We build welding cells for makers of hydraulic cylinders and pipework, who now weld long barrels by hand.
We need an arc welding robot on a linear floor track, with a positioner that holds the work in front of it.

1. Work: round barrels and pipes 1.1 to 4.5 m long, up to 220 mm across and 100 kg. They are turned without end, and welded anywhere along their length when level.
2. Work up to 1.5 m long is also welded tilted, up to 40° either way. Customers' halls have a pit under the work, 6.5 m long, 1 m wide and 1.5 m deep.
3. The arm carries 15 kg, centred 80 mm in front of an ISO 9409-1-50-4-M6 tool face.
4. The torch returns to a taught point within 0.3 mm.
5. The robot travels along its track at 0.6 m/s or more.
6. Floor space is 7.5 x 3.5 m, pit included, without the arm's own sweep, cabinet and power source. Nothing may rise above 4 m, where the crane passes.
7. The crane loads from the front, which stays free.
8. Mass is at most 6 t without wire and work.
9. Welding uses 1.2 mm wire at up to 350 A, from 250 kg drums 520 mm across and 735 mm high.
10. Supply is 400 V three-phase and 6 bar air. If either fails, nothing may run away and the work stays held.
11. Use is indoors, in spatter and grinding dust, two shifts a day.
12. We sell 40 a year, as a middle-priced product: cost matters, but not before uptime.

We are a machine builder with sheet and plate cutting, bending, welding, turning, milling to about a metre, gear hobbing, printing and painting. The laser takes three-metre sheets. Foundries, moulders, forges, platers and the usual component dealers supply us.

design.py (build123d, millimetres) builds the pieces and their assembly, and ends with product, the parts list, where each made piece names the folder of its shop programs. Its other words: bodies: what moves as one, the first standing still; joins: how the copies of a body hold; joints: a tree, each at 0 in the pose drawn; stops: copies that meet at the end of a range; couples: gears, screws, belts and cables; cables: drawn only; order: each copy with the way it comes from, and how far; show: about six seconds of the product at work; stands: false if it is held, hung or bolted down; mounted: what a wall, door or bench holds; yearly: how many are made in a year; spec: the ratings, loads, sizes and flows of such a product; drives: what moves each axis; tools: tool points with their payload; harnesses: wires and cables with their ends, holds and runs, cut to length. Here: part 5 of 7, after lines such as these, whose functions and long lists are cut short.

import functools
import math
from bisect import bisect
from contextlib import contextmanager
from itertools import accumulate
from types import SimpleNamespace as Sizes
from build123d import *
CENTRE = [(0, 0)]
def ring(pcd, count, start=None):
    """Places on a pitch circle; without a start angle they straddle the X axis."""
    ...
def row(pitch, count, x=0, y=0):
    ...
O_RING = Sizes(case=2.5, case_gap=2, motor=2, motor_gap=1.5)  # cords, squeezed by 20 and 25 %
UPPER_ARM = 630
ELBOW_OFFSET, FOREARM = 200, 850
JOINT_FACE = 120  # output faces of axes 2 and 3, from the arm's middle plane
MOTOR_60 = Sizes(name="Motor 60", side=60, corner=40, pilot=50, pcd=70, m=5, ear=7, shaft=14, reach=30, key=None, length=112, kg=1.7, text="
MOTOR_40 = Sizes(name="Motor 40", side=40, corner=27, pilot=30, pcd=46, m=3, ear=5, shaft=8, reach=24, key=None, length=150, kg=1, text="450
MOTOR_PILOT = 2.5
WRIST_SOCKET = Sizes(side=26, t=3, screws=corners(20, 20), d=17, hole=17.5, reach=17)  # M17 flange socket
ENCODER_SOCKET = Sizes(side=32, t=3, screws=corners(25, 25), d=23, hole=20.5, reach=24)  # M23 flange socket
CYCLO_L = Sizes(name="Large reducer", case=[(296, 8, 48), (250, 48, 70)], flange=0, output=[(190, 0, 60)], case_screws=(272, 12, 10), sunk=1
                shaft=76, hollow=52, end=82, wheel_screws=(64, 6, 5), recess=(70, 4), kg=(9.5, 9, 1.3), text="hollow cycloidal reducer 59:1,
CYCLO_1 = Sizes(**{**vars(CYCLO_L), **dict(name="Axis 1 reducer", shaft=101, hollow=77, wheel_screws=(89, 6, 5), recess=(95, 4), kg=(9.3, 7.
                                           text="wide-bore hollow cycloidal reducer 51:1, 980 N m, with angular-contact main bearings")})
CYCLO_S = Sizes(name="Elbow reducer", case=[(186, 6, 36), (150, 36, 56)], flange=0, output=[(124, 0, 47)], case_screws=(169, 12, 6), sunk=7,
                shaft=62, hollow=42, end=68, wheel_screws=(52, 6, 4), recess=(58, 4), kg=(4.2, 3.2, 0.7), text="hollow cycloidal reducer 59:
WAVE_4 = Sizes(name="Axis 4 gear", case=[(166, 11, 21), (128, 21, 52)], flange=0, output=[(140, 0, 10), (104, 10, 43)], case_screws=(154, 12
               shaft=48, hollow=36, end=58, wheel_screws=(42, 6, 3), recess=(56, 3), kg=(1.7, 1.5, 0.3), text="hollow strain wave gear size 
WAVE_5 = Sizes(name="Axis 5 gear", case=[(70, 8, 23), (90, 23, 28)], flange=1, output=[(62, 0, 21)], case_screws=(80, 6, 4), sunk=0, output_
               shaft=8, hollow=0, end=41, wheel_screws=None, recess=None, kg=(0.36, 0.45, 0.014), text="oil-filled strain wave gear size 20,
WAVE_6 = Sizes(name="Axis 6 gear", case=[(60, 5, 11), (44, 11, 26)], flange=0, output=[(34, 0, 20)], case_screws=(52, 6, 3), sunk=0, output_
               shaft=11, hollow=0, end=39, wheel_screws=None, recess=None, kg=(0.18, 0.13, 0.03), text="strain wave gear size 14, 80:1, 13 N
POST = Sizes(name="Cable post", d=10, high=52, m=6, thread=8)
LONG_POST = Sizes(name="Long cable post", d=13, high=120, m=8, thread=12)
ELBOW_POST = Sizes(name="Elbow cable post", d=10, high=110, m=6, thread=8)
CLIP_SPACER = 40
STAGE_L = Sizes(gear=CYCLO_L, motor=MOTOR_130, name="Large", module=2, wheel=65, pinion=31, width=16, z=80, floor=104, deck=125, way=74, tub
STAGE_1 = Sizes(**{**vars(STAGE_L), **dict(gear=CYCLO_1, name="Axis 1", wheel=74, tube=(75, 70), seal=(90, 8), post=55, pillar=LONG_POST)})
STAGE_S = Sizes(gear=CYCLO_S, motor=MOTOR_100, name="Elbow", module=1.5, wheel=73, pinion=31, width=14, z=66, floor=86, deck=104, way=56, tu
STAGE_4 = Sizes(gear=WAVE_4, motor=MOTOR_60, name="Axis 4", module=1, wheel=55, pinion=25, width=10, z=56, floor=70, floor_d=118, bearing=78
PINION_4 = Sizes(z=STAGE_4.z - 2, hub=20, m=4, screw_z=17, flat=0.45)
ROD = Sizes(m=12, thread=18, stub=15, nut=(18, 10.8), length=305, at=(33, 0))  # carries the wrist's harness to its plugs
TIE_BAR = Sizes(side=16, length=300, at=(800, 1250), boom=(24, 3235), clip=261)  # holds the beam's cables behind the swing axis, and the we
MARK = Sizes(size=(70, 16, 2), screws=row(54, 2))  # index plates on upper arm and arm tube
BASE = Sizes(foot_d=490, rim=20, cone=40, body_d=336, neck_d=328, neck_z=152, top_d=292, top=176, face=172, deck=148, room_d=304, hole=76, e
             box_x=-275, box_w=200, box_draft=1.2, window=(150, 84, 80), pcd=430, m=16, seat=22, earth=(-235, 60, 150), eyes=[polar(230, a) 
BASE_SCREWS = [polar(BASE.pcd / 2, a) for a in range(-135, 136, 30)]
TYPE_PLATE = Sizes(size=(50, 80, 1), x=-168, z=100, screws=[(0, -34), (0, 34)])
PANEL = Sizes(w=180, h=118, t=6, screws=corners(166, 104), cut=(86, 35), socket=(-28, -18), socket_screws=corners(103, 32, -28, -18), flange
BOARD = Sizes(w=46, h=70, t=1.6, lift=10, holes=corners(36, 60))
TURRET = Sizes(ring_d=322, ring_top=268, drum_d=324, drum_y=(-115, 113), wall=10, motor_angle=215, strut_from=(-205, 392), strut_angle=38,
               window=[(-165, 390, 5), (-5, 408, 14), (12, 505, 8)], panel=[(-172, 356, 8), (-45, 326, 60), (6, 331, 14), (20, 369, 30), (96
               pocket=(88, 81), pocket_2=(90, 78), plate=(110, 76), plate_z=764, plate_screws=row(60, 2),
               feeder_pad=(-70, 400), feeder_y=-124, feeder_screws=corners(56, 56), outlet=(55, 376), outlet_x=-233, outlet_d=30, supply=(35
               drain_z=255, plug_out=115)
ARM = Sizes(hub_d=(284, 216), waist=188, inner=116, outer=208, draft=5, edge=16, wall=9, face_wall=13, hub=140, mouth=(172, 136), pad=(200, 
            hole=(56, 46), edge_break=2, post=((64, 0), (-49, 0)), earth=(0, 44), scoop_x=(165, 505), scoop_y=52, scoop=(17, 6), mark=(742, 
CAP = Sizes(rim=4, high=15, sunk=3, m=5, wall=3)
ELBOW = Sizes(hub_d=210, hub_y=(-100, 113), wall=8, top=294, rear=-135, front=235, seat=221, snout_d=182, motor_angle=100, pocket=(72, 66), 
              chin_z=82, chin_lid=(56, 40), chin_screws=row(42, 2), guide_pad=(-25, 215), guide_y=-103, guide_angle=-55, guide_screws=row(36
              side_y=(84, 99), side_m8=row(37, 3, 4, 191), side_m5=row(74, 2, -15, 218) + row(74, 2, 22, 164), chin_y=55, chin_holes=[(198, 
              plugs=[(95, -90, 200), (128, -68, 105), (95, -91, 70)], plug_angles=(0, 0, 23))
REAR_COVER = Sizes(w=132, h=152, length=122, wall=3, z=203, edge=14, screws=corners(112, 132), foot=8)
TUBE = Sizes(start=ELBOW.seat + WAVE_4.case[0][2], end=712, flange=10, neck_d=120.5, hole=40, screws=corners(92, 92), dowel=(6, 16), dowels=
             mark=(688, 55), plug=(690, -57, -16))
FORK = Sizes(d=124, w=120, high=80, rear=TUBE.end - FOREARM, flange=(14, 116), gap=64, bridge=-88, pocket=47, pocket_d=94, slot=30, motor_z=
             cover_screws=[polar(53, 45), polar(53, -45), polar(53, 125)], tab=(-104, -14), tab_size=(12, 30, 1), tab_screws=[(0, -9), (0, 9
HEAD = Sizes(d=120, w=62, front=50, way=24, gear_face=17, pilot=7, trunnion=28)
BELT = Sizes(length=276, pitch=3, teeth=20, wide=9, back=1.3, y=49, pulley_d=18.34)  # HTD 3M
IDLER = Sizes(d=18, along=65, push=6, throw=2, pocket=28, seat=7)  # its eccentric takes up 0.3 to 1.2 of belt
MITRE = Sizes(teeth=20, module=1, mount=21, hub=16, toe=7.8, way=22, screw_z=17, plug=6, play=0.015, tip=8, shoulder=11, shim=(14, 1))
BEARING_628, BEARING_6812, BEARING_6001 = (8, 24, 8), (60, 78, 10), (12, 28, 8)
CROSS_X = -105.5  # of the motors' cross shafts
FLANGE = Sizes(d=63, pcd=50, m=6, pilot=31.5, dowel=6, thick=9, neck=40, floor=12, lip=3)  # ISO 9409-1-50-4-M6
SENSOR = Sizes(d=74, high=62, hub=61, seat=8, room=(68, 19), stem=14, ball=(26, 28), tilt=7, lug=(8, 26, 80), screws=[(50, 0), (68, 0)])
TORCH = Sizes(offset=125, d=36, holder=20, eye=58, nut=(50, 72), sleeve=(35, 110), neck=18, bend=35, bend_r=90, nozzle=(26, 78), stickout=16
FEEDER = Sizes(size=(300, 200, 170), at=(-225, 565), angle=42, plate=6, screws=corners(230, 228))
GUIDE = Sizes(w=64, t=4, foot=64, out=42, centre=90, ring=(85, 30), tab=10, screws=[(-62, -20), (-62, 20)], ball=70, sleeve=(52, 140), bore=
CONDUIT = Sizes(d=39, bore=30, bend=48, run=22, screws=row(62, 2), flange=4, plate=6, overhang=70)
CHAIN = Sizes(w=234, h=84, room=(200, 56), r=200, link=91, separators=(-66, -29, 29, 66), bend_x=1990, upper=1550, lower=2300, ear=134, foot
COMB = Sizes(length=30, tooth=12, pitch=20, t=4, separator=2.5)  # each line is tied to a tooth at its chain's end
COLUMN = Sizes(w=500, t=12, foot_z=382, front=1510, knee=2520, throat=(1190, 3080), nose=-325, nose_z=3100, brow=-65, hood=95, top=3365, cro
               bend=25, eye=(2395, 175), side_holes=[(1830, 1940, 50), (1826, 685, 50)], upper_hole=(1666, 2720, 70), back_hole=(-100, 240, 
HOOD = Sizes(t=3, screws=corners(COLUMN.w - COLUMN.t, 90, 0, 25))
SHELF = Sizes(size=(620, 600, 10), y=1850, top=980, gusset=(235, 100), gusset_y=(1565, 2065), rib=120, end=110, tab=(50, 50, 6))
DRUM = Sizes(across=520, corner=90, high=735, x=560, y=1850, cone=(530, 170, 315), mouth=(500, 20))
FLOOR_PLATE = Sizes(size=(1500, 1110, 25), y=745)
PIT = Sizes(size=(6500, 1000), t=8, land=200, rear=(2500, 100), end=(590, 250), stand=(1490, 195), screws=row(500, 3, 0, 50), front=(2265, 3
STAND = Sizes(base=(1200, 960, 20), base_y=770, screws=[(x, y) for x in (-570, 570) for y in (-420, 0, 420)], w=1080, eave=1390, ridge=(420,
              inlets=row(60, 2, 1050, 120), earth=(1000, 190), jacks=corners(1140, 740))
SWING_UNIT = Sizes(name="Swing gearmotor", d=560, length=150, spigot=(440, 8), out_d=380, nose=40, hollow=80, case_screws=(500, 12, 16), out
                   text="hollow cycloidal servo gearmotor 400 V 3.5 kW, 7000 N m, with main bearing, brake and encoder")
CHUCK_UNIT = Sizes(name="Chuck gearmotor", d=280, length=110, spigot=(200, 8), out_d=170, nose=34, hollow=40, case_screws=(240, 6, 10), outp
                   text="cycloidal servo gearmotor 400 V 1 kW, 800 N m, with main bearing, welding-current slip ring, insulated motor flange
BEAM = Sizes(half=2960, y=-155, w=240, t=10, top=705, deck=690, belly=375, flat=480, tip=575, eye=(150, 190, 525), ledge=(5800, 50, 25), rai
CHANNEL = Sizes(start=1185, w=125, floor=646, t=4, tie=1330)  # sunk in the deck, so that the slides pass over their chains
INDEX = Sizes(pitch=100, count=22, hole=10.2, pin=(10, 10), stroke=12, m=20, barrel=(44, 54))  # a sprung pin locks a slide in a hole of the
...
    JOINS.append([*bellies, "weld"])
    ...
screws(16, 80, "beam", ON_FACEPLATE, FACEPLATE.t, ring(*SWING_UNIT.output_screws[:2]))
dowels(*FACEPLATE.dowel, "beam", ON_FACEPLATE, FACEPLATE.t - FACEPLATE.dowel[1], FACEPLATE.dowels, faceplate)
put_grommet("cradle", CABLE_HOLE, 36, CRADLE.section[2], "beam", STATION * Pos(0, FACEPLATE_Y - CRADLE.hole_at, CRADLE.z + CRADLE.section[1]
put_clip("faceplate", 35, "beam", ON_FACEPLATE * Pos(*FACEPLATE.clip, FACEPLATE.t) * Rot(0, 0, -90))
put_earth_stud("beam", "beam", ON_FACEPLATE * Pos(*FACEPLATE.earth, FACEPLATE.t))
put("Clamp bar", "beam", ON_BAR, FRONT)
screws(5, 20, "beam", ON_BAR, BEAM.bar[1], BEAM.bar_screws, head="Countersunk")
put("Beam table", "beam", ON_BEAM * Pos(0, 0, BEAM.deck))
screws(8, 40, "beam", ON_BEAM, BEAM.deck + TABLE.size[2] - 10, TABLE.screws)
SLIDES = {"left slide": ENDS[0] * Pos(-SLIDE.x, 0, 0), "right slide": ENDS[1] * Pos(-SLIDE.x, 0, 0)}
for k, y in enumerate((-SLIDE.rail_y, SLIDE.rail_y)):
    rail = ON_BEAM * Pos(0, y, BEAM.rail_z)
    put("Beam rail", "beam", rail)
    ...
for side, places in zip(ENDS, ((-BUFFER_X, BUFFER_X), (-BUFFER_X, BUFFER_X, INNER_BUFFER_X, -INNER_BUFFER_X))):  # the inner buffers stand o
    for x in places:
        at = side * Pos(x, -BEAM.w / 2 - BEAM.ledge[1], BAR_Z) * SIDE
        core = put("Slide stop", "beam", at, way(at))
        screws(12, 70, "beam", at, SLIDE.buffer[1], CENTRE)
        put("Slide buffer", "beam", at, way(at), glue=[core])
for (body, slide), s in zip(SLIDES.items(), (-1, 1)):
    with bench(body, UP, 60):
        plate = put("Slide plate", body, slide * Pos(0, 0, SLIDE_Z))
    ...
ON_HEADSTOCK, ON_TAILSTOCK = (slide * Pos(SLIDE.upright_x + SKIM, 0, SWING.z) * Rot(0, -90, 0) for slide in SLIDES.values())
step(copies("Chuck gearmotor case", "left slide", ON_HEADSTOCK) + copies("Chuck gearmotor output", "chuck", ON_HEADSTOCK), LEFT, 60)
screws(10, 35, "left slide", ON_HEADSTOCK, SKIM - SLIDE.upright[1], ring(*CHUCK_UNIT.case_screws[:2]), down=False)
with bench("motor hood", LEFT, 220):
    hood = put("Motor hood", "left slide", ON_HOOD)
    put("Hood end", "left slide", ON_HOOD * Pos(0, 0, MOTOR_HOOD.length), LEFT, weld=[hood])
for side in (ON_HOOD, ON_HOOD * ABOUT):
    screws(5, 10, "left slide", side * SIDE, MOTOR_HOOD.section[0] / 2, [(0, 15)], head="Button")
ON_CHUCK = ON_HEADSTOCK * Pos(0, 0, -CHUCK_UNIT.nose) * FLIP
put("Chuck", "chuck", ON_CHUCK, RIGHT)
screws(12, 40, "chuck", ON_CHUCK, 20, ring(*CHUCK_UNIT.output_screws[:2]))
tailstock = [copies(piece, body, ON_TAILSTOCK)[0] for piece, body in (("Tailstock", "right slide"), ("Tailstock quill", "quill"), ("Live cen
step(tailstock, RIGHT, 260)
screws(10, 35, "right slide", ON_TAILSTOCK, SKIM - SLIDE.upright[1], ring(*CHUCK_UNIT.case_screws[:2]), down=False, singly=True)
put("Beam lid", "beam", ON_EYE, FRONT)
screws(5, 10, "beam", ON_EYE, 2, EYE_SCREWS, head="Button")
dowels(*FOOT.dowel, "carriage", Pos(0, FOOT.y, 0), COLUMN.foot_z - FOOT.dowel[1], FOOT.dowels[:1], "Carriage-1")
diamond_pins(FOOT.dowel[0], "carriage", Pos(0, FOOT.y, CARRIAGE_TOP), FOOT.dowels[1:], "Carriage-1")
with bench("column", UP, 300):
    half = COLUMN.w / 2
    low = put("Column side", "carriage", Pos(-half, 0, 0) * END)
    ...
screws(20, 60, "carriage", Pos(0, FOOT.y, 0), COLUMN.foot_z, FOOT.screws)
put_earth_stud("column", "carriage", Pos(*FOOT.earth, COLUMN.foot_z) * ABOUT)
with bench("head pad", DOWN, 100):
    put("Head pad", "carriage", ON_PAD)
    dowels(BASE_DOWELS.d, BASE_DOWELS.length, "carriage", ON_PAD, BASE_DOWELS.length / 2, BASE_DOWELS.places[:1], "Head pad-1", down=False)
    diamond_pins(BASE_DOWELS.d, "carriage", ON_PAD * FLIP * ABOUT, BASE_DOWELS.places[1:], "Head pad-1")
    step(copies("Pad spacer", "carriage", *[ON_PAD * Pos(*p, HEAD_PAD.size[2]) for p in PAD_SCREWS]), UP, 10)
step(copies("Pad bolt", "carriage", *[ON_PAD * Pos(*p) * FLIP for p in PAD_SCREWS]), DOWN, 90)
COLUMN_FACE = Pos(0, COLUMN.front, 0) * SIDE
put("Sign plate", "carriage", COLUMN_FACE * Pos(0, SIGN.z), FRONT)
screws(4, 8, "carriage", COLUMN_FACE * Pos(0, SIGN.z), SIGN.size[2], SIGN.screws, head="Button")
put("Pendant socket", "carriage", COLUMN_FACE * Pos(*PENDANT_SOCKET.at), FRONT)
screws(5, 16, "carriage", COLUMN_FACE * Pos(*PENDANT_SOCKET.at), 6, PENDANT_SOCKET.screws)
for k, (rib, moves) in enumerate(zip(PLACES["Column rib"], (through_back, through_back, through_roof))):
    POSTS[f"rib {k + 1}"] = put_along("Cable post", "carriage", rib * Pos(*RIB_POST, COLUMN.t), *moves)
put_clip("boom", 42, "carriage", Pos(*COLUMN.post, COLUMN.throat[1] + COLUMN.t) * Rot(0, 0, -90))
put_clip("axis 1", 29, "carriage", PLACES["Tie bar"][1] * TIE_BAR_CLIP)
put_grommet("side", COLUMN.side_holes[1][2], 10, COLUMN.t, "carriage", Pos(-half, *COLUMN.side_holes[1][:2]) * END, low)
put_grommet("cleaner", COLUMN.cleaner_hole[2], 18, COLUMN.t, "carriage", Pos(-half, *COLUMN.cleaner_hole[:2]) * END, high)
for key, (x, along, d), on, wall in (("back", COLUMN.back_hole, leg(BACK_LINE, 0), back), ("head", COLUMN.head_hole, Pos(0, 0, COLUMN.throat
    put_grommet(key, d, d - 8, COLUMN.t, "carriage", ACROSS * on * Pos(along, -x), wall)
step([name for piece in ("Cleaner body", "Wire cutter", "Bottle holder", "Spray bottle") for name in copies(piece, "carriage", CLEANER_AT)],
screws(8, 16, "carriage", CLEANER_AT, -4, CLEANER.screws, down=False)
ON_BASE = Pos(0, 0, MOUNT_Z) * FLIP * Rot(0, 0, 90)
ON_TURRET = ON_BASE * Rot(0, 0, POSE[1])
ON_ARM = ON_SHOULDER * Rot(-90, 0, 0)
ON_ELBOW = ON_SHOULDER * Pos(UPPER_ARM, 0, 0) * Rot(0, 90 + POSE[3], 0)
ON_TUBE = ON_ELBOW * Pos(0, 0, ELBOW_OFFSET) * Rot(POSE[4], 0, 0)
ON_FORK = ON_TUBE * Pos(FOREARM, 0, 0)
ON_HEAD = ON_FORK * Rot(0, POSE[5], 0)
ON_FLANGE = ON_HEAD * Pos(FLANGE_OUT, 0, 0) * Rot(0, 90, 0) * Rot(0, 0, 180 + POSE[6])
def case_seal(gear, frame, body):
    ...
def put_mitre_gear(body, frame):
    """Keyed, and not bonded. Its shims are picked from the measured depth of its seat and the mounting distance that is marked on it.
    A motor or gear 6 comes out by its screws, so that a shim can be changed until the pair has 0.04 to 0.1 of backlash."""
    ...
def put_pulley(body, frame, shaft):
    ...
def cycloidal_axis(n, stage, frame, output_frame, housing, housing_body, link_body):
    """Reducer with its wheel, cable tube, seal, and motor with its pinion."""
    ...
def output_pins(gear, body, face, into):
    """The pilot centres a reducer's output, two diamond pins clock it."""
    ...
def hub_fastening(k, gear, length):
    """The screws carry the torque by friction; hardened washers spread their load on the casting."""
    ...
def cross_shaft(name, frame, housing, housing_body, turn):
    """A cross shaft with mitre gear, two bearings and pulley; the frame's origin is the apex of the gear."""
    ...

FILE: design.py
with bench("arm", DOWN, 300):
    turret = put("Turret", "turret", ON_TURRET)
    cycloidal_axis(1, STAGE_1, ON_TURRET * JOINT_1, ON_BASE * JOINT_1, turret, "turret", "carriage")
    with bench("base", UP, 100):
        output_pins(CYCLO_1, "carriage", ON_BASE * Pos(0, 0, BASE.face), put("Base", "carriage", ON_BASE))
    screws(12, 45, "carriage", ON_BASE, BASE.deck, ring(*CYCLO_1.output_screws[:2]), down=False)
    POSTS["base"] = put(LONG_POST.name, "carriage", ON_BASE * Pos(STAGE_1.post, 0, BASE.deck) * FLIP * Rot(0, 0, 30), UP, 15)
    put_earth_stud("base", "carriage", ON_BASE * Pos(*BASE.earth) * ABOUT)
    put("Type plate", "carriage", ON_BASE * TYPE_FACE, way(ON_BASE * TYPE_FACE), 20)
    screws(3, 6, "carriage", ON_BASE * TYPE_FACE, TYPE_PLATE.size[2], TYPE_PLATE.screws, head="Button")
    ON_PANEL = ON_BASE * PANEL_FACE
    with bench("connector plate", way(ON_PANEL), 80):
        put("Connector plate", "carriage", ON_PANEL)
        ON_ENCODERS = ON_PANEL * Pos(*PANEL.encoders, PANEL.t)
        put("Encoder socket", "carriage", ON_ENCODERS, way(ON_PANEL), 30)
        screws(3, 8, "carriage", ON_ENCODERS, ENCODER_SOCKET.t, ENCODER_SOCKET.screws, head="Button")
        put_earth_stud("plate", "carriage", ON_PANEL * Pos(*PANEL.earth) * FLIP * Rot(0, 0, 90))
        put("Panel socket", "carriage", ON_PANEL * Pos(*PANEL.socket, PANEL.t), way(ON_PANEL), 30)
        screws(4, 10, "carriage", ON_PANEL, PANEL.t + PANEL.flange, PANEL.socket_screws, head="Button")
        step(copies("Board pillar", "carriage", *[ON_PANEL * Pos(*p) * FLIP for p in PANEL.studs]), way(ON_PANEL, z=-1), 10)
        ON_BOARD = ON_PANEL * Pos(PANEL.studs[0][0] - BOARD.holes[0][0], 0, -BOARD.lift) * FLIP
        put("Brake board", "carriage", ON_BOARD, way(ON_BOARD), 30)
        screws(3, 6, "carriage", ON_BOARD, BOARD.t, BOARD.holes, head="Button")
    screws(5, 12, "carriage", ON_PANEL, PANEL.t, PANEL.screws, head="Button")
    cycloidal_axis(2, STAGE_L, ON_TURRET * JOINT_2, ON_ARM * Pos(0, 0, JOINT_FACE) * FLIP, turret, "turret", "upper arm")
    with bench("upper arm", way(ON_ARM), 100):
        link = put("Upper arm", "upper arm", ON_ARM)
        for hub, gear in zip(HUBS, (CYCLO_L, CYCLO_S)):
            output_pins(gear, "upper arm", ON_ARM * Pos(*hub, JOINT_FACE) * FLIP, link)
    hub_fastening(0, CYCLO_L, 45)
    with bench("elbow", way(ON_ARM, z=-1), 150):
        housing = put("Elbow housing", "elbow", ON_ELBOW)
        cycloidal_axis(3, STAGE_S, ON_ELBOW * JOINT_3, ON_ARM * Pos(UPPER_ARM, 0, JOINT_FACE) * FLIP, housing, "elbow", "upper arm")
        AXIS_4 = ON_ELBOW * JOINT_4
        ahead, behind, beside = way(AXIS_4, z=-1), way(AXIS_4), AXIS_4 * Pos(centres(STAGE_4), 0, 0)
        put("Axis 4 lip seal", "elbow", AXIS_4 * Pos(0, 0, STAGE_4.floor), ahead, 80, press=[housing])
        with bench("pinion shaft", ahead, 360):
            spun = beside * Pos(0, 0, PINION_4.z) * Rot(0, 0, 180 + 180 / STAGE_4.pinion)
            shaft = put("Axis 4 shaft", "rotor 4", spun)
            outer, inner = put_bearing("6001", beside * Pos(0, 0, STAGE_4.bearing), "elbow", "rotor 4", ahead, 40)
            JOINS.extend([[inner, shaft, "press"], [outer, housing, "glue"]])  # a push fit on the ground h6 bar, behind the pinion's hub
            MESHES[4] = [put("Axis 4 pinion", "rotor 4", spun, ahead, 30, glue=[shaft])]
            put_set_screw(PINION_4.m, "rotor 4", spun, PINION_4.screw_z, FLAT_4.x)
        case_seal(WAVE_4, AXIS_4, "elbow")
        OUTPUT_4 = ON_TUBE * Pos(TUBE.start, 0, 0) * Rot(0, -90, 0)
        with bench("gear 4", ahead, 90):
            GEARS[4] = put_reducer(WAVE_4, AXIS_4, OUTPUT_4, ("elbow", "forearm", "input 4"))
            MESHES[4].append(put("Axis 4 wheel", "input 4", AXIS_4 * Pos(0, 0, STAGE_4.z), behind, 20))
            screws(3, 16, "input 4", AXIS_4, STAGE_4.z + STAGE_4.width, ring(*WAVE_4.wheel_screws[:2]))
        screws(5, 20, "elbow", AXIS_4, WAVE_4.case[0][1], ring(*WAVE_4.case_screws[:2]), down=False)
        put("Axis 4 cable tube", "forearm", OUTPUT_4, ahead, 100, glue=[GEARS[4].output])
        with bench("motor 4", behind, 80):
            MOTORS[4] = put_motor(MOTOR_60, beside * Pos(0, 0, TUBE.start - ELBOW.rear), "elbow", "rotor 4")
            put("Coupling", "rotor 4", MOTORS[4].frame * Pos(0, 0, -MOTOR_60.reach - COUPLING.gap / 2), ahead, 30, clamp=[MOTORS[4].rotor, shaft])
        screws(5, 16, "elbow", MOTORS[4].frame, MOTOR_60.ear, motor_screws(MOTOR_60))
    hub_fastening(1, CYCLO_S, 40)
    put_earth_stud("upper arm", "upper arm", ON_ARM * Pos(*ARM.earth, ARM.hub))
    for key, p in zip(("shoulder", "arm"), arm_posts()):
        put("Clip spacer", "upper arm", ON_ARM * Pos(*p, ARM.hub), way(ON_ARM), 15)
        put_clip(key, 14, "upper arm", ON_ARM * Pos(*p, ARM.hub + CLIP_SPACER))
    forward = way(ON_TUBE, 1, 0, 0)
    put("Arm tube", "forearm", ON_TUBE, forward)
    screws(5, 20, "forearm", ON_TUBE * END, TUBE.start + TUBE.flange, ring(*WAVE_4.output_screws[:2]), singly=True)
    dowels(*TUBE.dowel, "forearm", ON_TUBE * END, TUBE.end - TUBE.dowel[1] / 2 - 1, TUBE.dowels[:1], "Arm tube-1")
    diamond_pins(TUBE.dowel[0], "forearm", ON_TUBE * END * Pos(0, 0, TUBE.end - 1), TUBE.dowels[1:], "Arm tube-1")
    with bench("wrist", forward, 200):
        fork = put("Wrist fork", "forearm", ON_FORK)
        with bench("cable rod", behind, 25):
            rod_seat = ON_FORK * END * Pos(*ROD.at, FORK.rear) * FLIP
            POSTS["wrist"] = put("Cable rod", "forearm", rod_seat)
            put("Rod nut", "forearm", rod_seat, forward, 35)
        CROSS, MITRES = {}, {}
        for n, side in zip((6, 5), FORK_SIDES):
            apex = ON_FORK * side * Pos(CROSS_X, FORK.motor_z)
            along = apex * Rot(0, -90, 0)
            put_o_ring(MOTOR_40.pilot, O_RING.motor, "forearm", along * Pos(0, 0, CROSS_X - FORK.rear - MOTOR_PILOT - O_RING.motor_gap / 2), way(along))
            with bench(f"motor {n}", way(along), 50):
                MOTORS[n] = put_motor(MOTOR_40, along * Pos(0, 0, CROSS_X - FORK.rear), "forearm", f"rotor {n}")
                MITRES[n] = put_mitre_gear(f"rotor {n}", along)
            screws(3, 12, "forearm", MOTORS[n].frame, MOTOR_40.ear, motor_screws(MOTOR_40))
            CROSS[n] = cross_shaft(f"cross shaft {n}", apex, fork, "forearm", 180 / MITRE.teeth)
        AXIS_5, AXIS_6, HEAD_SIDE = ON_FORK * CASE_5, ON_HEAD * JOINT_6, ON_HEAD * SIDE
        with bench("head", forward, 150):
            head = put("Wrist head", "head", ON_HEAD)
            output_pins(WAVE_5, "head", ON_HEAD * JOINT_5, head)
            with bench("gear 6", way(AXIS_6, z=-1), 60):
                GEARS[6] = put_reducer(WAVE_6, AXIS_6, ON_FLANGE * Pos(0, 0, -FLANGE_LENGTH) * FLIP, ("head", "flange", "input 6"))
                MITRES["head"] = put_mitre_gear("input 6", ON_HEAD * Rot(0, 90, 0))
            screws(3, 12, "head", AXIS_6, WAVE_6.case[0][1], ring(*WAVE_6.case_screws[:2]), down=False)
        with bench("gear 5", way(AXIS_5), 60):
            GEARS[5] = put_reducer(WAVE_5, AXIS_5, ON_HEAD * JOINT_5, ("forearm", "head", "input 5"))
            PULLEY_5 = put_pulley("input 5", AXIS_5 * Pos(0, 0, BELT.y - HEAD.gear_face), GEARS[5].input)
        screws(4, 12, "forearm", AXIS_5, WAVE_5.case[1][2], ring(*WAVE_5.case_screws[:2]))
        with bench("trunnion", way(HEAD_SIDE), 50):
            trunnion = put("Trunnion", "head", HEAD_SIDE)
            _, inner = put_bearing("6812", HEAD_SIDE * Pos(0, 0, FORK.pocket - BEARING_6812[2]), "forearm", "head", way(HEAD_SIDE, z=-1), 30)
            JOINS.append([inner, trunnion, "press"])
        screws(WAVE_5.output_screws[2], 65, "head", HEAD_SIDE, TRUNNION_SEAT, ring(*WAVE_5.output_screws[:2]))
        CROSS["head"] = cross_shaft("head shaft", HEAD_SIDE, trunnion, "head", 180 / MITRE.teeth)
        for body, at in (*(("forearm", ON_FORK * plug) for plug in FORK_PLUGS), ("head", ON_HEAD * HEAD_PLUG)):
            put("Wrist grease plug", body, at, way(at), 10)
        for n, side in zip((6, 5), FORK_SIDES):
            cheek = ON_FORK * side
            put("Belt", "forearm", cheek * Pos(0, 0, BELT.y), way(cheek), 20)
            roller = cheek * IDLER_SCREW * Pos(0, 0, FORK.pocket)
            step(copies("Tension roller", "forearm", roller) + copies("Tension roller ring", f"roller {n}", roller * Pos(-IDLER.throw, 0)), way(cheek), 20)
            screws(4, 16, "forearm", cheek * IDLER_SCREW, FORK.pocket + IDLER.seat, CENTRE)
            cover, outside = put("Wrist cover", "forearm", cheek * Pos(0, 0, FORK.w / 2), way(cheek), 20), cheek * Pos(0, 0, FORK.w / 2 + FORK.cover)
            screws(3, 8, "forearm", outside, 0, FORK.cover_screws, head="Button")
            put("Cover tab", "forearm", outside * Pos(*FORK.tab), way(cheek), 20)
            screws(3, 8, "forearm", outside * Pos(*FORK.tab), FORK.tab_size[2], FORK.tab_screws, head="Button")
            for piece, at in (("Pulley cap", HERE), ("Roller cap", IDLER_SCREW)):
                put(piece, "forearm", outside * at, way(cheek), 10, press=[cover])
        with bench("tool flange", way(ON_FLANGE), 20):
            flange = put("Tool flange", "flange", ON_FLANGE * Pos(0, 0, -FLANGE_LENGTH))
            output_pins(WAVE_6, "flange", ON_FLANGE * Pos(0, 0, -FLANGE_LENGTH) * FLIP, flange)
        screws(WAVE_6.output_screws[2], 20, "flange", ON_FLANGE, FLANGE.floor - FLANGE_LENGTH, ring(*WAVE_6.output_screws[:2]))
    screws(6, 25, "forearm", ON_FORK * END, FORK.rear + FORK.flange[0], TUBE.screws, singly=True)
    ON_OUTLET, ON_INLET = ON_TURRET * OUTLET_FACE, ON_TURRET * INLET_FACE
    ON_GLAND = ON_INLET * Pos(0, CONDUIT.overhang, CONDUIT.plate)
    put("Supply bush", "turret", ON_TURRET * SUPPLY_FACE * FLIP, way(ON_TURRET * SUPPLY_FACE), 20, press=[turret])
    put_clip("supply", 29, "turret", ON_TURRET * CLIP_FACE * Rot(0, 0, -100))
    put("Conduit elbow", "turret", ON_OUTLET, way(ON_OUTLET))
    screws(6, 12, "turret", ON_OUTLET, CONDUIT.flange, CONDUIT.screws)
    put("Conduit bracket", "turret", ON_INLET, DOWN)
    screws(6, 16, "turret", ON_INLET, CONDUIT.plate, CONDUIT.screws)
    put("Conduit gland", "turret", ON_GLAND, DOWN)
    screws(6, 10, "turret", ON_GLAND, CONDUIT.flange, CONDUIT.screws)
    ON_REAR = ON_ELBOW * REAR_FACE
    for at in ELBOW.sockets:  # their wires are drawn out through the holes, and the contacts pushed in, before they are screwed on
        put("Wrist socket", "elbow", ON_REAR * Pos(*at), way(ON_REAR), 40)
        screws(3, 8, "elbow", ON_REAR * Pos(*at), WRIST_SOCKET.t, WRIST_SOCKET.screws, head="Button")
    ON_POST = ON_REAR * Pos(*ELBOW.post)
    POSTS["elbow"] = put(POST.name, "elbow", ON_POST, way(ON_POST), 15)
    for k, piece in enumerate(("Shoulder cap", "Elbow cap")):
        at = ON_ARM * Pos(*HUBS[k], ARM.outer - CAP.sunk)
        put(piece, "upper arm", at, way(at), 30)
        screws(CAP.m, 12, "upper arm", at, CAP.rim, cap_screws(k), head="Button")
    for piece, body, at, places in (("Zero plate", "turret", ON_TURRET * PLATE_FACE, TURRET.plate_screws), ("Top lid", "elbow", ON_ELBOW * LID_FACE, ELBOW.lid_screws),
                                    ("Chin lid", "elbow", ON_ELBOW * CHIN_FACE, ELBOW.chin_screws), ("Mark plate", "upper arm", ON_ARM * ARM_MARK, MARK.screws),
                                    ("Mark plate", "forearm", ON_TUBE * TUBE_MARK, MARK.screws)):
        put(piece, body, at, way(at), 30)
        screws(4, 8, body, at, 2, places, head="Button")
    for body, link, plugs in (("turret", ON_TURRET, TURRET_PLUGS), ("upper arm", ON_ARM, [ARM_PLUG]), ("elbow", ON_ELBOW, ELBOW_PLUGS), ("forearm", ON_TUBE, [TUBE_PLUG])):
        for plug in plugs:
            put("Screw plug", body, link * plug, way(link * plug), 20)
    put_along("Rear cover", "elbow", ON_REAR, *[spot(Rot(*ON_REAR.orientation), *move) for move in ((0, 0, MOTOR_60.length + 3), (250, 0, 0))])
    screws(4, 16, "elbow", ON_REAR, REAR_COVER.foot, REAR_COVER.screws, singly=True)
screws(BASE.m, 50, "carriage", ON_BASE, BASE.seat, BASE_SCREWS, singly=True)

# ---- welding gear
ON_BRACKET = ON_TURRET * FEEDER_FACE
ON_FEEDER = ON_BRACKET * FEEDER_SEAT * Pos(0, 0, FEEDER.plate)
put("Feeder bracket", "turret", ON_BRACKET, way(ON_BRACKET))
screws(8, 20, "turret", ON_BRACKET, FEEDER.plate, TURRET.feeder_screws)
step(copies("Wire drive", "turret", ON_FEEDER) + copies("Feed rollers", "turret", ON_FEEDER), way(ON_FEEDER), 100)
screws(6, 10, "turret", ON_FEEDER, 4, FEEDER.screws, travel=200)
ON_GUIDE = ON_ELBOW * GUIDE_FACE
put("Guide bracket", "elbow", ON_GUIDE, way(ON_GUIDE))
screws(6, 16, "elbow", ON_GUIDE, GUIDE.t, ELBOW.guide_screws)
GUIDE_RING = ON_GUIDE * GUIDE_EYE
step(copies("Guide ring", "elbow", GUIDE_RING) + copies("Guide sleeve", "hose guide", GUIDE_RING), way(ON_GUIDE), 60)
screws(6, 12, "elbow", GUIDE_RING, GUIDE.t, GUIDE.screws)
outward = way(ON_FLANGE)
put("Dowel", "flange", ON_FLANGE * Pos(FLANGE.pcd / 2, 0, -6), outward, 20, press=[flange])
step(copies("Collision sensor", "flange", ON_FLANGE) + copies("Collision sensor head", "torch", ON_FLANGE), outward, 20)
screws(6, 16, "flange", ON_FLANGE, SENSOR.seat, ring(FLANGE.pcd, 4), travel=SENSOR.high)
ON_HOLDER = ON_FLANGE * Pos(0, 0, SENSOR.lug[1])
put("Torch holder", "torch", ON_HOLDER, outward, 60)
screws(6, 35, "torch", ON_HOLDER, TORCH.holder, SENSOR.screws)
step([name for piece in ("Torch body", "Torch nut", "Torch neck", "Gas nozzle") for name in copies(piece, "torch", ON_FLANGE)], outward, 170)
screws(6, 25, "torch", ON_HOLDER * CLAMP_SCREW, 14, CENTRE)
JOINS.append(["Torch holder-1", "Torch body-1", "clamp"])
put("Head hood", "carriage", ACROSS, (0, -0.6, 0.8))
screws(5, 10, "carriage", HERE, COLUMN.top + HOOD.t, HOOD.screws, head="Button")
for at, wall in [(COLUMN_FACE * Pos(0, COLUMN.eye[0]) * FLIP, front), *[(ACROSS * leg(BACK_LINE, 0) * Pos(*p), back) for p in BACK_HOLES], *[(ACROSS * hole, roof) for hole in ROOF_HOLES]]:
    put("Column cap", "carriage", at, way(at, z=-1), 30, snap=[wall])
put_clip("liner", 14, "carriage", ACROSS * LINER_CLIP)
drum = put("Wire drum", "carriage", Pos(DRUM.x, DRUM.y, SHELF.top), rests=[shelf])
put("Drum cone", "carriage", Pos(DRUM.x, DRUM.y, SHELF.top + DRUM.high), rests=[drum])

# ---- the work is brought in from the front with the quill drawn back, and pushed into the jaws
put_along("Workpiece", "chuck", ON_CHUCK * Pos(0, 0, WORK.chuck[1]), (WORK.jaw[1] + 5, 0, 0), (0, -500, 0))

BENCHES[-1][-1]["aside"] = {name: [QUILL.back, 0, 0] for name in tailstock[1:]}
put("Stand cover", "floor", STATION * ACROSS, BACK)
screws(4, 12, "floor", STATION * ACROSS * leg(STAND_BACK_LINE, 1), STAND.cover, STAND_BACK_SCREWS, head="Button")

# ---- plates that close the pit beside the beam's swing; they lie on the hall's floor round it, and are welded on site to the floor plate and to each other
IN_PIT = STATION * Pos(0, FLOOR_PLATE.y - FLOOR_PLATE.size[1] / 2, 0)  # the middle of the pit's rear edge
PIT_SIDE, PIT_END = (PIT.size[0] + FLOOR_PLATE.size[0]) / 4, (PIT.size[0] + PIT.land - PIT.end[1]) / 2
PIT_MIDDLE, PIT_FRONT = (PIT.front[1] - PIT.lip - PIT.rear[1] - PIT.size[1]) / 2, PIT.front[1] / 2 - PIT.lip - PIT.size[1]
put("Stand pit plate", "floor", IN_PIT * Pos(0, PIT.stand[1] / 2 - PIT.rear[1], FLOOR_PLATE.size[2]))
screws(8, 20, "floor", IN_PIT, FLOOR_PLATE.size[2] + PIT.t, PIT.screws)
pit_rears = [put("Rear pit plate", "floor", IN_PIT * Pos(s * PIT_SIDE, (PIT.land - PIT.rear[1]) / 2, 0), weld=["Floor plate-1"]) for s in (-1, 1)]
pit_ends = [put("End pit plate", "floor", IN_PIT * Pos(s * PIT_END, PIT_MIDDLE, 0) * Rot(0, 0, -90 * s), weld=[plate]) for s, plate in zip((-1, 1), pit_rears)]
with bench("pit front", UP, 100):
    middle = IN_PIT * Pos(0, PIT_FRONT + (PIT.front[1] - PIT.bar[0]) / 2, PIT.front[2] + PIT.bar[1] / 2)
    bars = [put("Pit bar", "floor", middle * turn) for turn in (ABOUT, HERE)]
    JOINS.append([*bars, "weld"])
    pit_fronts = [put("Front pit plate", "floor", IN_PIT * Pos(x, PIT_FRONT, 0), DOWN, weld=some)
                  for (x, _), some in zip(row(PIT.half - PIT.front[0] / 2, 3), (bars[:1], bars, bars[1:]))]
JOINS.extend([plate, other, "weld"] for plate, other in zip(pit_fronts[::2], pit_ends))

# ============================================================================ wiring
# The controller, the power source and the valves stand outside; their cables end open in the trough and at the stand's foot.
#   400 V 3~  one servo drive for each motor: 6.5 A axes 1 and 2, 3.5 A axis 3 and track, 1.2 A axes 4 to 6, 8 A swing, 2.5 A chuck.
#             Stop category 1: the drives brake to rest and hold, the spring brakes close, and only then the stop circuit takes the torque off.
#   24 V 10 A brake rail (4.8 A with all nine brakes open). Each brake has its own output and hold-to-release button in the cabinet, and its own core;
#             the board in the base, fed through a 4 A fuse in the cabinet, gives each of the arm's six a fuse, a switch and a 33 V clamp, which lets it close at once. The stop circuit cuts the rail.
#   12 V      each absolute encoder is fed and read by its drive over its own twisted pair, whose screen has a contact in every plug.
#   42 V 3 A  wire feed motor, from the power source, on two cores of 1.5 mm2. The same cable brings back its encoder,
#             and the collision sensor's contact, which comes through the torch cable and goes to the stop circuit.
#   350 A     welding current (all that 1.2 wire takes), in six cores of 16 mm2 that end in one lug. With the shielding gas and the coolant's flow and return
#             (6 bore, 0.6 bar at 1.5 l/min) it passes the chain, the column and the hollow of axis 1 to the feeder, and goes on in the torch cable.
#             It comes back through the work, the chuck's slip ring and four cores of 25 mm2.
#   24 V 1 A  valves of the torch cleaner, the switches of both index plungers and the tailstock's pressure switch: swing and chuck run only while these three are shut.
#             The parking switch has its own lead to the stop circuit, whose reset button and lamp are on the cabinet.
#   6 bar     air for the cleaner and, through the hand valve on the stand, for the tailstock, whose check valves and rod lock hold the quill if it fails.
#             The slides' rail brakes get air only while the setter holds the enabling switch, with the beam level and the swing's brake shut.
#   Earth     a stud with its own wire on track, stand, beam, both slides, carriage, column, base, connector plate and upper arm; the other links through
#             the earth cores of their motors. The power source trips on welding current in an earth wire.


def end(copy, by, frame, **more):
    return {"on": copy, "by": by, "at": spot(frame), "out": way(frame), "row": way(frame, 1, 0, 0), **more}


def hold(frame, at, along, **by):
    return {**by, "at": spot(frame, *at), "along": way(frame, *along)}


def led(frame, *points):
    return [spot(frame, *p) for p in points]


def braided(*via):
    return {"via": list(via), "cover": "braid"}


def in_chain(chain, lower):
    return round(lower + chain.upper + COMB.length / 2 + math.pi * chain.r)


def comb_tie(piece, k, chain, radius, **more):
    """The hold at a chain's moving end."""
    return hold(PLACES[piece][k], (chain.upper + COMB.length / 2, 0, 2 * chain.r - chain.room[1] / 2 + radius), LEFT, tie=f"{piece}-{k + 1}", **more)


def cable(kind, d, start, finish, amps=None):
    return {"kind": kind, "d": d, "from": start, "to": finish, **({"amps": amps} if amps else {})}


def multicore(kind, d, finish, cores, terminal=1):
    """From the cabinet's terminals, counted from this one, to the pins of a plug. A core is (net, colour, amps)."""
    return {**cable(kind, d, "cabinet", finish), "cores": [[net, str(terminal + k), str(1 + k), colour, load] for k, (net, colour, load) in enumerate(cores)]}


def servo_cable(kind, d, name, amps):
    cores = [*((net, colour, amps * (net != "PE")) for net, colour in POWER_CORES), *((net, colour + " 0.25 mm2", load) for net, colour, load in DATA_CORES),
             ("BR+", "red 0.5 mm2", 0.7), ("BR-", "blue 0.5 mm2", 0.7)]
    return multicore(kind, d, "motor", [(f"{name}_{net}", colour, load) for net, colour, load in cores])


def welding_cores(finish, count, d):
    return [cable("torsion-rated robot welding cable", d, "cabinet", finish, round(350 / count, 1)) for _ in range(count)]


DATA_CORES = (("DSL+", "white", 0.15), ("DSL-", "violet", 0.15), ("SCREEN", "grey", 0))
POWER_CORES = (("U", "brown"), ("V", "black"), ("W", "grey"), ("PE", "green-yellow"))
PHASES = {1: ("1.5 mm2", 6.5), 2: ("1.5 mm2", 6.5), 3: ("0.75 mm2", 3.5), 4: ("AWG22", 1.2), 5: ("AWG22", 1.2), 6: ("AWG22", 1.2)}
BRAKE_AMPS = {1: 0.7, 2: 0.7, 3: 0.5, 4: 0.3, 5: 0.25, 6: 0.25}
BRAKE_WIRES = {n: "AWG24" if n <= 3 else "AWG26" for n in BRAKE_AMPS}
ARM_CORES = [*[(f"M{n}_{net}", colour, amps * (net != "PE")) for n, (_, amps) in PHASES.items() for net, colour in POWER_CORES],
             *[("+24V", "red", 1.35)] * 2, *[(f"RELEASE{n}", "white 0.5 mm2", 0.002) for n in BRAKE_AMPS], *[("GND", "blue", 1.35)] * 2,
             *[("PE", "green-yellow", 0)] * 2]
ENCODER_CORES = [(f"M{n}_{net}", colour, load) for n in PHASES for net, colour, load in DATA_CORES]
FEEDER_CORES = [("FEED+", "red", 3), ("FEED-", "blue", 3), *[(net, colour + " 0.25 mm2", 0.05) for net, colour in (
    ("FEED_5V", "brown"), ("FEED_0V", "white"), ("FEED_A", "green"), ("FEED_B", "yellow"), ("CRASH1", "violet"), ("CRASH2", "black"), ("FEED_SCREEN", "grey"))]]


def motor_lines(*routes):
    """Wires and encoder pairs. A route is (motor, first power pin, first data pin, first brake pin, far end), each pin as (end, number)."""
    wires, cables = [], []
    for n, (start, pin), (plug, data), (rail, brake), finish in routes:
        gauge, amps = PHASES[n]
        wires += [[f"M{n}_{net}", f"{start}.{pin + k}", f"{finish}.{1 + k}", f"{gauge} flex 600 V {colour}", amps * (net != "PE")] for k, (net, colour) in enumerate(POWER_CORES)]
        wires += [[net, f"{rail}.{brake + k}", f"{finish}.{8 + k}", f"{BRAKE_WIRES[n]} flex {colour}", BRAKE_AMPS[n]] for k, (net, colour) in enumerate(((f"BRAKE{n}", "red"), (f"RETURN{n}", "blue")))]
        cores = [[f"M{n}_{net}", str(data + k), str(5 + k), colour, load] for k, (net, colour, load) in enumerate(DATA_CORES)]
        cables += [{**cable("2x0.14 screened twisted pair with drain wire, robot cable", 2.6, plug, finish), "cores": cores}]
    return {"wires": wires, "cables": cables}


def motor_plug(n, **more):
    return end(MOTORS[n].encoder, "M17 9", MOTORS[n].socket, fitted_in_place=True, keyed=f"insert coded {n}", **more)


def contacts(copy, frame, count, rows, dx, dy):
    """The crimp contacts in the back of a socket."""
    columns = math.ceil(count / rows)
    return end(copy, "ferrule", frame, pins={str(k + 1): spot(frame, dx * (k // rows - (columns - 1) / 2), dy * (k % rows - (rows - 1) / 2)) for k in range(count)})


WRIST_SOCKETS = {n: (f"Wrist socket-{k + 1}", PLACES["Wrist socket"][k]) for k, n in enumerate((5, 6))}
INSERT = ON_PANEL * Pos(*PANEL.socket, PANEL.t - 12) * FLIP
AXIS_2, AXIS_3 = ON_TURRET * JOINT_2, ON_ELBOW * JOINT_3
INLETS = {name: ON_FEEDER * Pos(-FEEDER.size[0] / 2 - 20, *at) * Rot(0, -90, 0) for name, at in FEED_PORTS.items()}
ELBOW_MOUTH = CONDUIT.run + CONDUIT.bend
ARM_HARNESS = {  # loose cores in sleeves, tied down untwisted with each axis in the middle of its travel
    "name": "Arm",
    "after": "Conduit gland-1",
    "ends": {
        "panel": contacts("Panel socket-1", INSERT, 36, 6, 8, 4.6),
        "encoders": contacts("Encoder socket-1", ON_ENCODERS * Pos(0, 0, -12) * FLIP, 18, 3, 2.8, 2.8),
        "plate": EARTHS["plate"],
        "link": EARTHS["upper arm"],
        "rail": {"board": "Brake board-1", "ref": "J1"},
        "brakes": {"board": "Brake board-1", "ref": "J2"},
        **{f"m{n}": motor_plug(n) for n in (1, 2, 3)},
        "m4": motor_plug(4, exit=way(ON_ELBOW, *RIGHT), row=way(ON_ELBOW, *BACK)),  # angled, to stay under the rear cover
        **{f"m{n}": contacts(socket, frame * Pos(0, 0, -ELBOW.rear_wall) * FLIP, 9, 3, 4.6, 4.6) for n, (socket, frame) in WRIST_SOCKETS.items()},
    },
    "holds": {
        "fan": hold(ON_BASE, (-160, 0, 60), RIGHT),
        "base": hold(ON_BASE, (STAGE_1.post - 16, 0, BASE.deck - LONG_POST.high + 10), UP, tie=POSTS["base"]),  # in line with the next at mid travel, so that it lies straight beside the welding supply
        "turret": hold(ON_TURRET * JOINT_1, (16 - STAGE_1.post, 0, STAGE_1.deck + LONG_POST.high - 10), UP, tie=POSTS[1]),
        "outlet": hold(ON_OUTLET, (0, ELBOW_MOUTH - 8, ELBOW_MOUTH), BACK, by="Conduit elbow-1"),
        "inlet": hold(ON_GLAND, (0, 0, 2 * CONDUIT.run - 8), DOWN, by="Conduit gland-1"),
        "axis 2": hold(AXIS_2, (-29.5, 0, STAGE_L.deck + 36), DOWN, tie=POSTS[2]),
        "shoulder": CLIPS["shoulder"],
        "arm": CLIPS["arm"],
        "axis 3": hold(AXIS_3, (-24.5, 0, STAGE_S.deck + ELBOW_POST.high - 6), UP, tie=POSTS[3]),
        "rear": hold(ON_ELBOW, (-92, -8, 135), UP),
    },
    "runs": [
        ["panel", 130, "fan"],
        {"via": ["fan", 275, *led(ON_BASE, (-95, -18, 38), (-25, -50, 0), (25, -28, -8)), "base"], "cover": "tape"},
        ["encoders", 135, "fan"],
        ["plate", 140, "fan"],
        ["rail", 120, "fan"],
        ["brakes", 140, "fan"],
        braided("base", 392, *led(ON_BASE, (21, -10, 170), (11, -20, 285)), "turret"),
        braided("turret", 150, *led(ON_TURRET, (58, -18, 455), (66, -10, 495)), "m1"),
        braided("turret", 490, *led(ON_TURRET, (22, 36, 452), (-40, 82, 415), (-130, 84, 376), (-200, 58, 376)), *led(ON_OUTLET, (0, 0, 10), (0, 14, 56)), "outlet"),
        {"via": ["outlet", 845, *led(ON_TURRET, (-305, 55, 626), (-265, 50, 831), (-127, 30, 917), (10, 8, 860)), "inlet"], "cover": "conduit 29"},
        braided("inlet", 375, *led(ON_TURRET, (50, -15, 690), (110, -60, 660), (200, -84, 660)), "axis 2"),
        braided("inlet", 520, *led(ON_TURRET, (55, -20, 680), (120, -60, 640), (210, -95, 628), (275, -145, 640), (318, -190, 652)), "m2"),
        braided("axis 2", 300, *led(AXIS_2, (-10, 0, 125), (0, 0, -35)), "shoulder"),
        ["shoulder", 170, *led(ON_ARM, (100, 10, ARM.hub + 34), (60, 44, ARM.hub + 28)), "link"],
        braided("shoulder", 530, "arm"),
        braided("arm", 330, *led(AXIS_3, (0, 0, -35), (-4, 0, 105), (-18, 0, 190)), "axis 3"),  # 225 along the axis: 620 degrees a metre
        braided("axis 3", 125, *led(AXIS_3, (-62, 0, 256)), "m3"),
        braided("axis 3", 285, *led(ON_ELBOW, (-20, -125, -22), (-46, -90, -8), (-84, -40, 70)), "rear"),
        ["rear", 145, *led(ON_ELBOW, (ELBOW.rear, 0, ELBOW.way[1] - 4)), "m4"],
        *[["rear", 140, *led(frame, (0, 0, -70)), f"m{n}"] for n, (_, frame) in WRIST_SOCKETS.items()],
    ],
    **motor_lines(*[(n, ("panel", 4 * n - 3), ("encoders", 3 * n - 2), ("brakes", 2 * n - 1), f"m{n}") for n in PHASES]),
}
ARM_HARNESS["wires"] += [
    *[[net, f"panel.{24 + pin}", f"rail.{pin}", f"AWG22 flex {colour}", 1.35] for net, colour, pins in (("+24V", "red", (1, 2)), ("GND", "blue", (9, 10))) for pin in pins],
    *[[f"RELEASE{n}", f"panel.{26 + n}", f"rail.{2 + n}", "AWG22 flex white", 0.002] for n in BRAKE_AMPS],
    *[["PE", f"panel.{pin}", f"{stud}.1", "1.5 mm2 flex green-yellow"] for pin, stud in ((35, "plate"), (36, "link"))],
]
WRIST_HARNESS = {  # plugged and tied on the bench, drawn through tube and elbow housing as the wrist goes on, and tied and plugged in the open behind the housing, before the rear cover goes on
    "name": "Wrist",
    "after": POSTS["elbow"],
    "ends": {
        **{f"x{n}": end(socket, "M17 9", frame * Pos(0, 0, WRIST_SOCKET.reach), keyed=f"insert coded {n}") for n, (socket, frame) in WRIST_SOCKETS.items()},
        **{f"m{n}": motor_plug(n, after="Tool flange-1") for n in WRIST_SOCKETS},
    },
    "holds": {
        "elbow": hold(ON_POST, (0, -10, POST.high - 12), DOWN, tie=POSTS["elbow"]),
        "rod": hold(ON_TUBE, (TUBE.end - ROD.length + 8, ROD.at[0] - 11, 0), RIGHT, tie=POSTS["wrist"], after="Tool flange-1"),
    },
    "runs": [*[braided(f"x{n}", 135, *led(ON_REAR, (0.7 * x, y - 22, 100), (0.4 * x, y - 8, 68)), "elbow") for n, (x, y) in zip(WRIST_SOCKETS, ELBOW.sockets)],
             braided("elbow", 600, *led(ON_ELBOW, (ELBOW.rear + 8, 0, 180), (150, 0, ELBOW_OFFSET), (250, 0, ELBOW_OFFSET)), "rod"), ["rod", 95, "m5"], ["rod", 95, "m6"]],
    **motor_lines(*[(n, (f"x{n}", 1), (f"x{n}", 5), (f"x{n}", 8), f"m{n}") for n in WRIST_SOCKETS]),
}

CLEANER_BACK = CLEANER_AT * Pos(-10, 30, 140) * Rot(-90, 0, 0)
TRACK_BUNDLE = 22  # radius
ON_COMB = ON_CHAIN * Pos(CHAIN.lower + CHAIN.comb - COMB.length / 2, 0, CHAIN_Z + CHAIN.h / 2 + 1 - TRACK_BUNDLE)
RIDING_EARTHS = ("carriage", "column", "base")
TRACK_HARNESS = {  # in the chain the lines lie side by side between the separators; they are drawn as one bundle
    "name": "Track",
    "after": "Guide bracket-1",
    "ends": {
        "cabinet": {"by": "open", "at": spot(ON_COMB), "out": list(RIGHT)},  # tied to the comb of the chain's anchor, from where they go on to the cabinet
        "encoders": end("Encoder socket-1", "M23 19", ON_ENCODERS * Pos(0, 0, ENCODER_SOCKET.reach), fitted_in_place=True),
        **{f"{name} earth": EARTHS[name] for name in RIDING_EARTHS},
        "arm": end("Panel socket-1", "heavy-duty 40", ON_PANEL * Pos(*PANEL.socket, PANEL.t + 28), amps=16),
        "motor": end(TRACK_MOTOR.encoder, "M17 9", TRACK_MOTOR.socket, fitted_in_place=True),
        "current": end("Wire drive-1", "screw", INLETS["current"]),
        **{name: end("Wire drive-1", "fitting", INLETS[name]) for name in ("gas", "cold", "warm")},
        "feeder": end("Wire drive-1", "M17 9", INLETS["feeder"], fitted_in_place=True),
        "valves": end("Cleaner body-1", "M12 5", CLEANER_BACK * Pos(0, 20)),
        "air": end("Cleaner body-1", "fitting", CLEANER_BACK * Pos(0, -20)),
    },
    "holds": {
        "carriage": comb_tie("Track chain", 0, CHAIN, TRACK_BUNDLE),
        "foot": hold(HERE, (COLUMN.back_hole[0], 2130, 630), (0, -1, 0.3)),
        "side": CLIPS["side"],
        **{f"rib {k + 1}": hold(rib * Pos(*RIB_POST), (0, TRACK_BUNDLE + 4, POST.high), (0, -0.3, 1), tie=POSTS[f"rib {k + 1}"]) for k, rib in enumerate(PLACES["Column rib"])},  # leaning off the ribs' edges
        "boom": CLIPS["boom"],
        "cleaner": hold(HERE, (-285, *COLUMN.cleaner_hole[:2]), LEFT),
        "head": hold(HERE, (*COLUMN.head_hole[:2], COLUMN.throat[1]), (0, -0.7, -0.7)),
        "turret": hold(PLACES["Supply bush"][0], (0, 0, 1.5), DOWN, by="Supply bush-1"),
        "axis 1": CLIPS["axis 1"],
        "supply": CLIPS["supply"],
    },
    "runs": [
        {"via": ["cabinet", in_chain(CHAIN, CHAIN.lower + CHAIN.comb - COMB.length / 2), "carriage"], "chain": True},
        {"via": ["carriage", 755, [100, 2400, 510], [-80, 2300, 570], "foot", 388, "rib 1", 865, "rib 2", 765, "rib 3", 1440, [-80, 1830, 2820], [-30, 1400, 3120], "boom"], "cover": "ties"},
        ["foot", 405, [-110, 1930, 680], "side", 340, "motor"],
        ["carriage", 605, [120, 2380, 440], [-30, 2335, 345], "carriage earth"],
        ["carriage", 590, [120, 2360, 460], [0, 2270, 405], "column earth"],
        ["boom", 315, "head", 230, "arm"],
        ["head", 265, "encoders"],
        ["head", 430, [-50, 420, 2900], "base earth"],
        braided("boom", 960, [0, 520, 3215], [0, 120, 3325], "axis 1"),
        # Tied untwisted with axis 1 in the middle of its travel; 780 of it lie along the axis, so no line twists by more than 220 degrees a metre.
        braided("axis 1", 925, *led(ON_BASE, (-6, 3, 160), (-7, 5, 305)), *led(ON_TURRET, (0, -28, 506), (8, -34, 585), (30, -75, 636)), "turret"),
        braided("turret", 325, *led(ON_TURRET, (35, -200, 590), (45, -160, 480)), "supply"),
        {"via": ["supply", 780, *led(ON_TURRET, (-20, -190, 305), (-180, -215, 280), (-350, -215, 255), (-445, -215, 310), (-440, -215, 375)), "current"], "cover": "red sleeve"},
        {"via": ["supply", 820, *led(ON_TURRET, (-20, -175, 300), (-180, -195, 265), (-350, -195, 232), (-440, -200, 295), (-455, -215, 400)), "gas"], "cover": "grey sleeve"},
        ["supply", 640, *led(ON_TURRET, (-20, -205, 310), (-180, -235, 290), (-330, -235, 265), (-400, -220, 320)), "feeder"],
        *[{"via": ["supply", length, *led(ON_TURRET, (-20, y, 320), (-170, y, 300), (-300, y, 265), (-355, y, 310)), name], "cover": f"{colour} sleeve"}
          for name, length, y, colour in (("cold", 590, -185, "blue"), ("warm", 645, -250, "red"))],
        ["boom", 865, [-60, 400, 3180], [-170, 170, 3190], "cleaner", 200, "valves"],
        ["cleaner", 240, "air"],
    ],
    "cables": [
        multicore("30x1.5 + 6x0.5 screened chain cable", 21, "arm", ARM_CORES, 21),
        multicore("6x2x0.34 chain cable, each pair screened", 10, "encoders", ENCODER_CORES, 61),
        servo_cable("8x0.75 screened chain cable", 10, "M7", 3.5),
        *welding_cores("current", 6, 7.5),
        cable("PU hose 6x4", 6, "cabinet", "gas"),
        *[cable("PU hose 8x6", 8, "cabinet", name) for name in ("cold", "warm")],
        cable("PA12 hose 10x8", 10, "cabinet", "air"),
        multicore("2x1.5 + 6x0.25 screened robot cable", 7.5, "feeder", FEEDER_CORES, 81),
        cable("5x0.34 chain cable", 5.5, "cabinet", "valves", 1),
    ],
    "wires": [["PE", f"cabinet.{10 + k}", f"{name} earth.1", "6 mm2 flex green-yellow"] for k, name in enumerate(RIDING_EARTHS)],
}

SENSOR_HARNESS = {
    "name": "Sensor",
    "ends": {
        "sensor": end("Collision sensor head-1", "M8 3", ON_FLANGE * Rot(0, 0, 35) * Pos(SENSOR.d / 2 - 2, 0, SENSOR.high - 8) * RADIAL),
        "torch": end("Torch body-1", "lead", ON_FLANGE * Pos(TORCH.offset, TORCH.sleeve[0] / 2, 0) * Rot(-90, 0, 0)),
    },
    "runs": [["sensor", 150, *led(ON_FLANGE, (95, 66, 42), (120, 58, 6)), "torch"]],
    "cables": [cable("3x0.25 sensor cable", 4, "sensor", "torch", 0.02)],
}

ON_VALVE = STAND_WALL * Pos(*VALVE.at)
STAND_INLETS = [{"by": "open", "at": spot(STAND_WALL, *at, -60), "out": list(RIGHT)} for at in STAND.inlets]
STAND_HARNESS = {
    "name": "Stand",
    "after": "Workpiece-1",
    "ends": {"cabinet": STAND_INLETS[0], "motor": end("Swing gearmotor case-1", "M17 9", ON_SWING * unit_socket(SWING_UNIT), fitted_in_place=True),
             "valve": end("Tailstock valve-1", "fitting", ON_VALVE * Pos(-20, -8))},
    "holds": {"wall": CLIPS["stand inlet"], "fork": hold(STAND_WALL, (640, 950, 90), BACK)},
    "runs": [["cabinet", 65, "wall"], {"via": ["wall", 1065, "fork"], "cover": "ties"}, ["fork", 375, "motor"], ["fork", 365, "valve"]],
    "cables": [servo_cable("8x1.5 screened cable", 11, "M8", 8), cable("PU hose 6x4", 6, "cabinet", "valve")],
}
QUILL_PORTS = (("quill A", "fitting", -20), ("quill B", "fitting", 20), ("pressure", "M8 4", 0))
SWINGING_EARTHS = ("beam", *SLIDES)
SLIDE_BUNDLES = (15, 8.5)  # radii

BRAKE_PORTS = [at * Pos(0, 0, RAIL_25.block[2] + RAIL_BRAKE.nipple[1]) for at in PLACES["Rail brake"]]
BEAM_HARNESS = {
    "name": "Beam",
    "after": "Workpiece-1",
    "ends": {
        "cabinet": STAND_INLETS[1],
        **{f"valve {port}": end("Tailstock valve-1", "fitting", ON_VALVE * Pos(*at)) for port, at in (("A", (10, 22)), ("B", (22, -4)))},
        "work": end("Chuck gearmotor case-1", "screw", ON_HEADSTOCK * WORK_TERMINAL),
        "motor": end("Chuck gearmotor case-1", "M17 9", ON_HEADSTOCK * unit_socket(CHUCK_UNIT), fitted_in_place=True),
        **{name: end("Tailstock-1", by, ON_TAILSTOCK * Rot(0, 0, a) * Pos(-WORK.tail[0] / 2, 0, 50) * Rot(0, -90, 0)) for name, by, a in QUILL_PORTS},
        **{f"pin {k + 1}": end(f"Index plunger-{k + 1}", "M8 3", at * Pos(0, INDEX.barrel[0] / 2, PLUNGER_Z + 20) * Rot(-90, 0, 0)) for k, at in enumerate(PLACES["Index plunger"])},
        **{f"brake {k + 1}": end(f"Rail brake-{k + 1}", "fitting", port, row=way(ENDS[k // 2], *RIGHT)) for k, port in enumerate(BRAKE_PORTS)},
        **{f"{name} earth": {**EARTHS[name], "after": EARTHS[name]["on"]} for name in SWINGING_EARTHS},
    },
    "holds": {
        "wall": CLIPS["beam inlet"],
        "stand": hold(STAND_WALL, (TIE_BAR.at[0] - 26, TIE_BAR.at[1], TIE_BAR.length - 10), UP, tie=POSTS["stand"]),
        "faceplate": CLIPS["faceplate"],
        "middle": hold(ON_BEAM, (0, 130, BEAM.eye[2]), FRONT),
        **{f"deck {k + 1}": hold(half, (-CHANNEL.tie, 0, CHANNEL.floor + r), LEFT, tie=f"Beam channel-{2 - k}") for k, (half, r) in enumerate(zip(ENDS, SLIDE_BUNDLES))},
        **{f"slide {k + 1}": comb_tie("Beam chain", k, BEAM_CHAIN, r, after=EARTHS["right slide"]["on"]) for k, r in enumerate(SLIDE_BUNDLES)},
    },
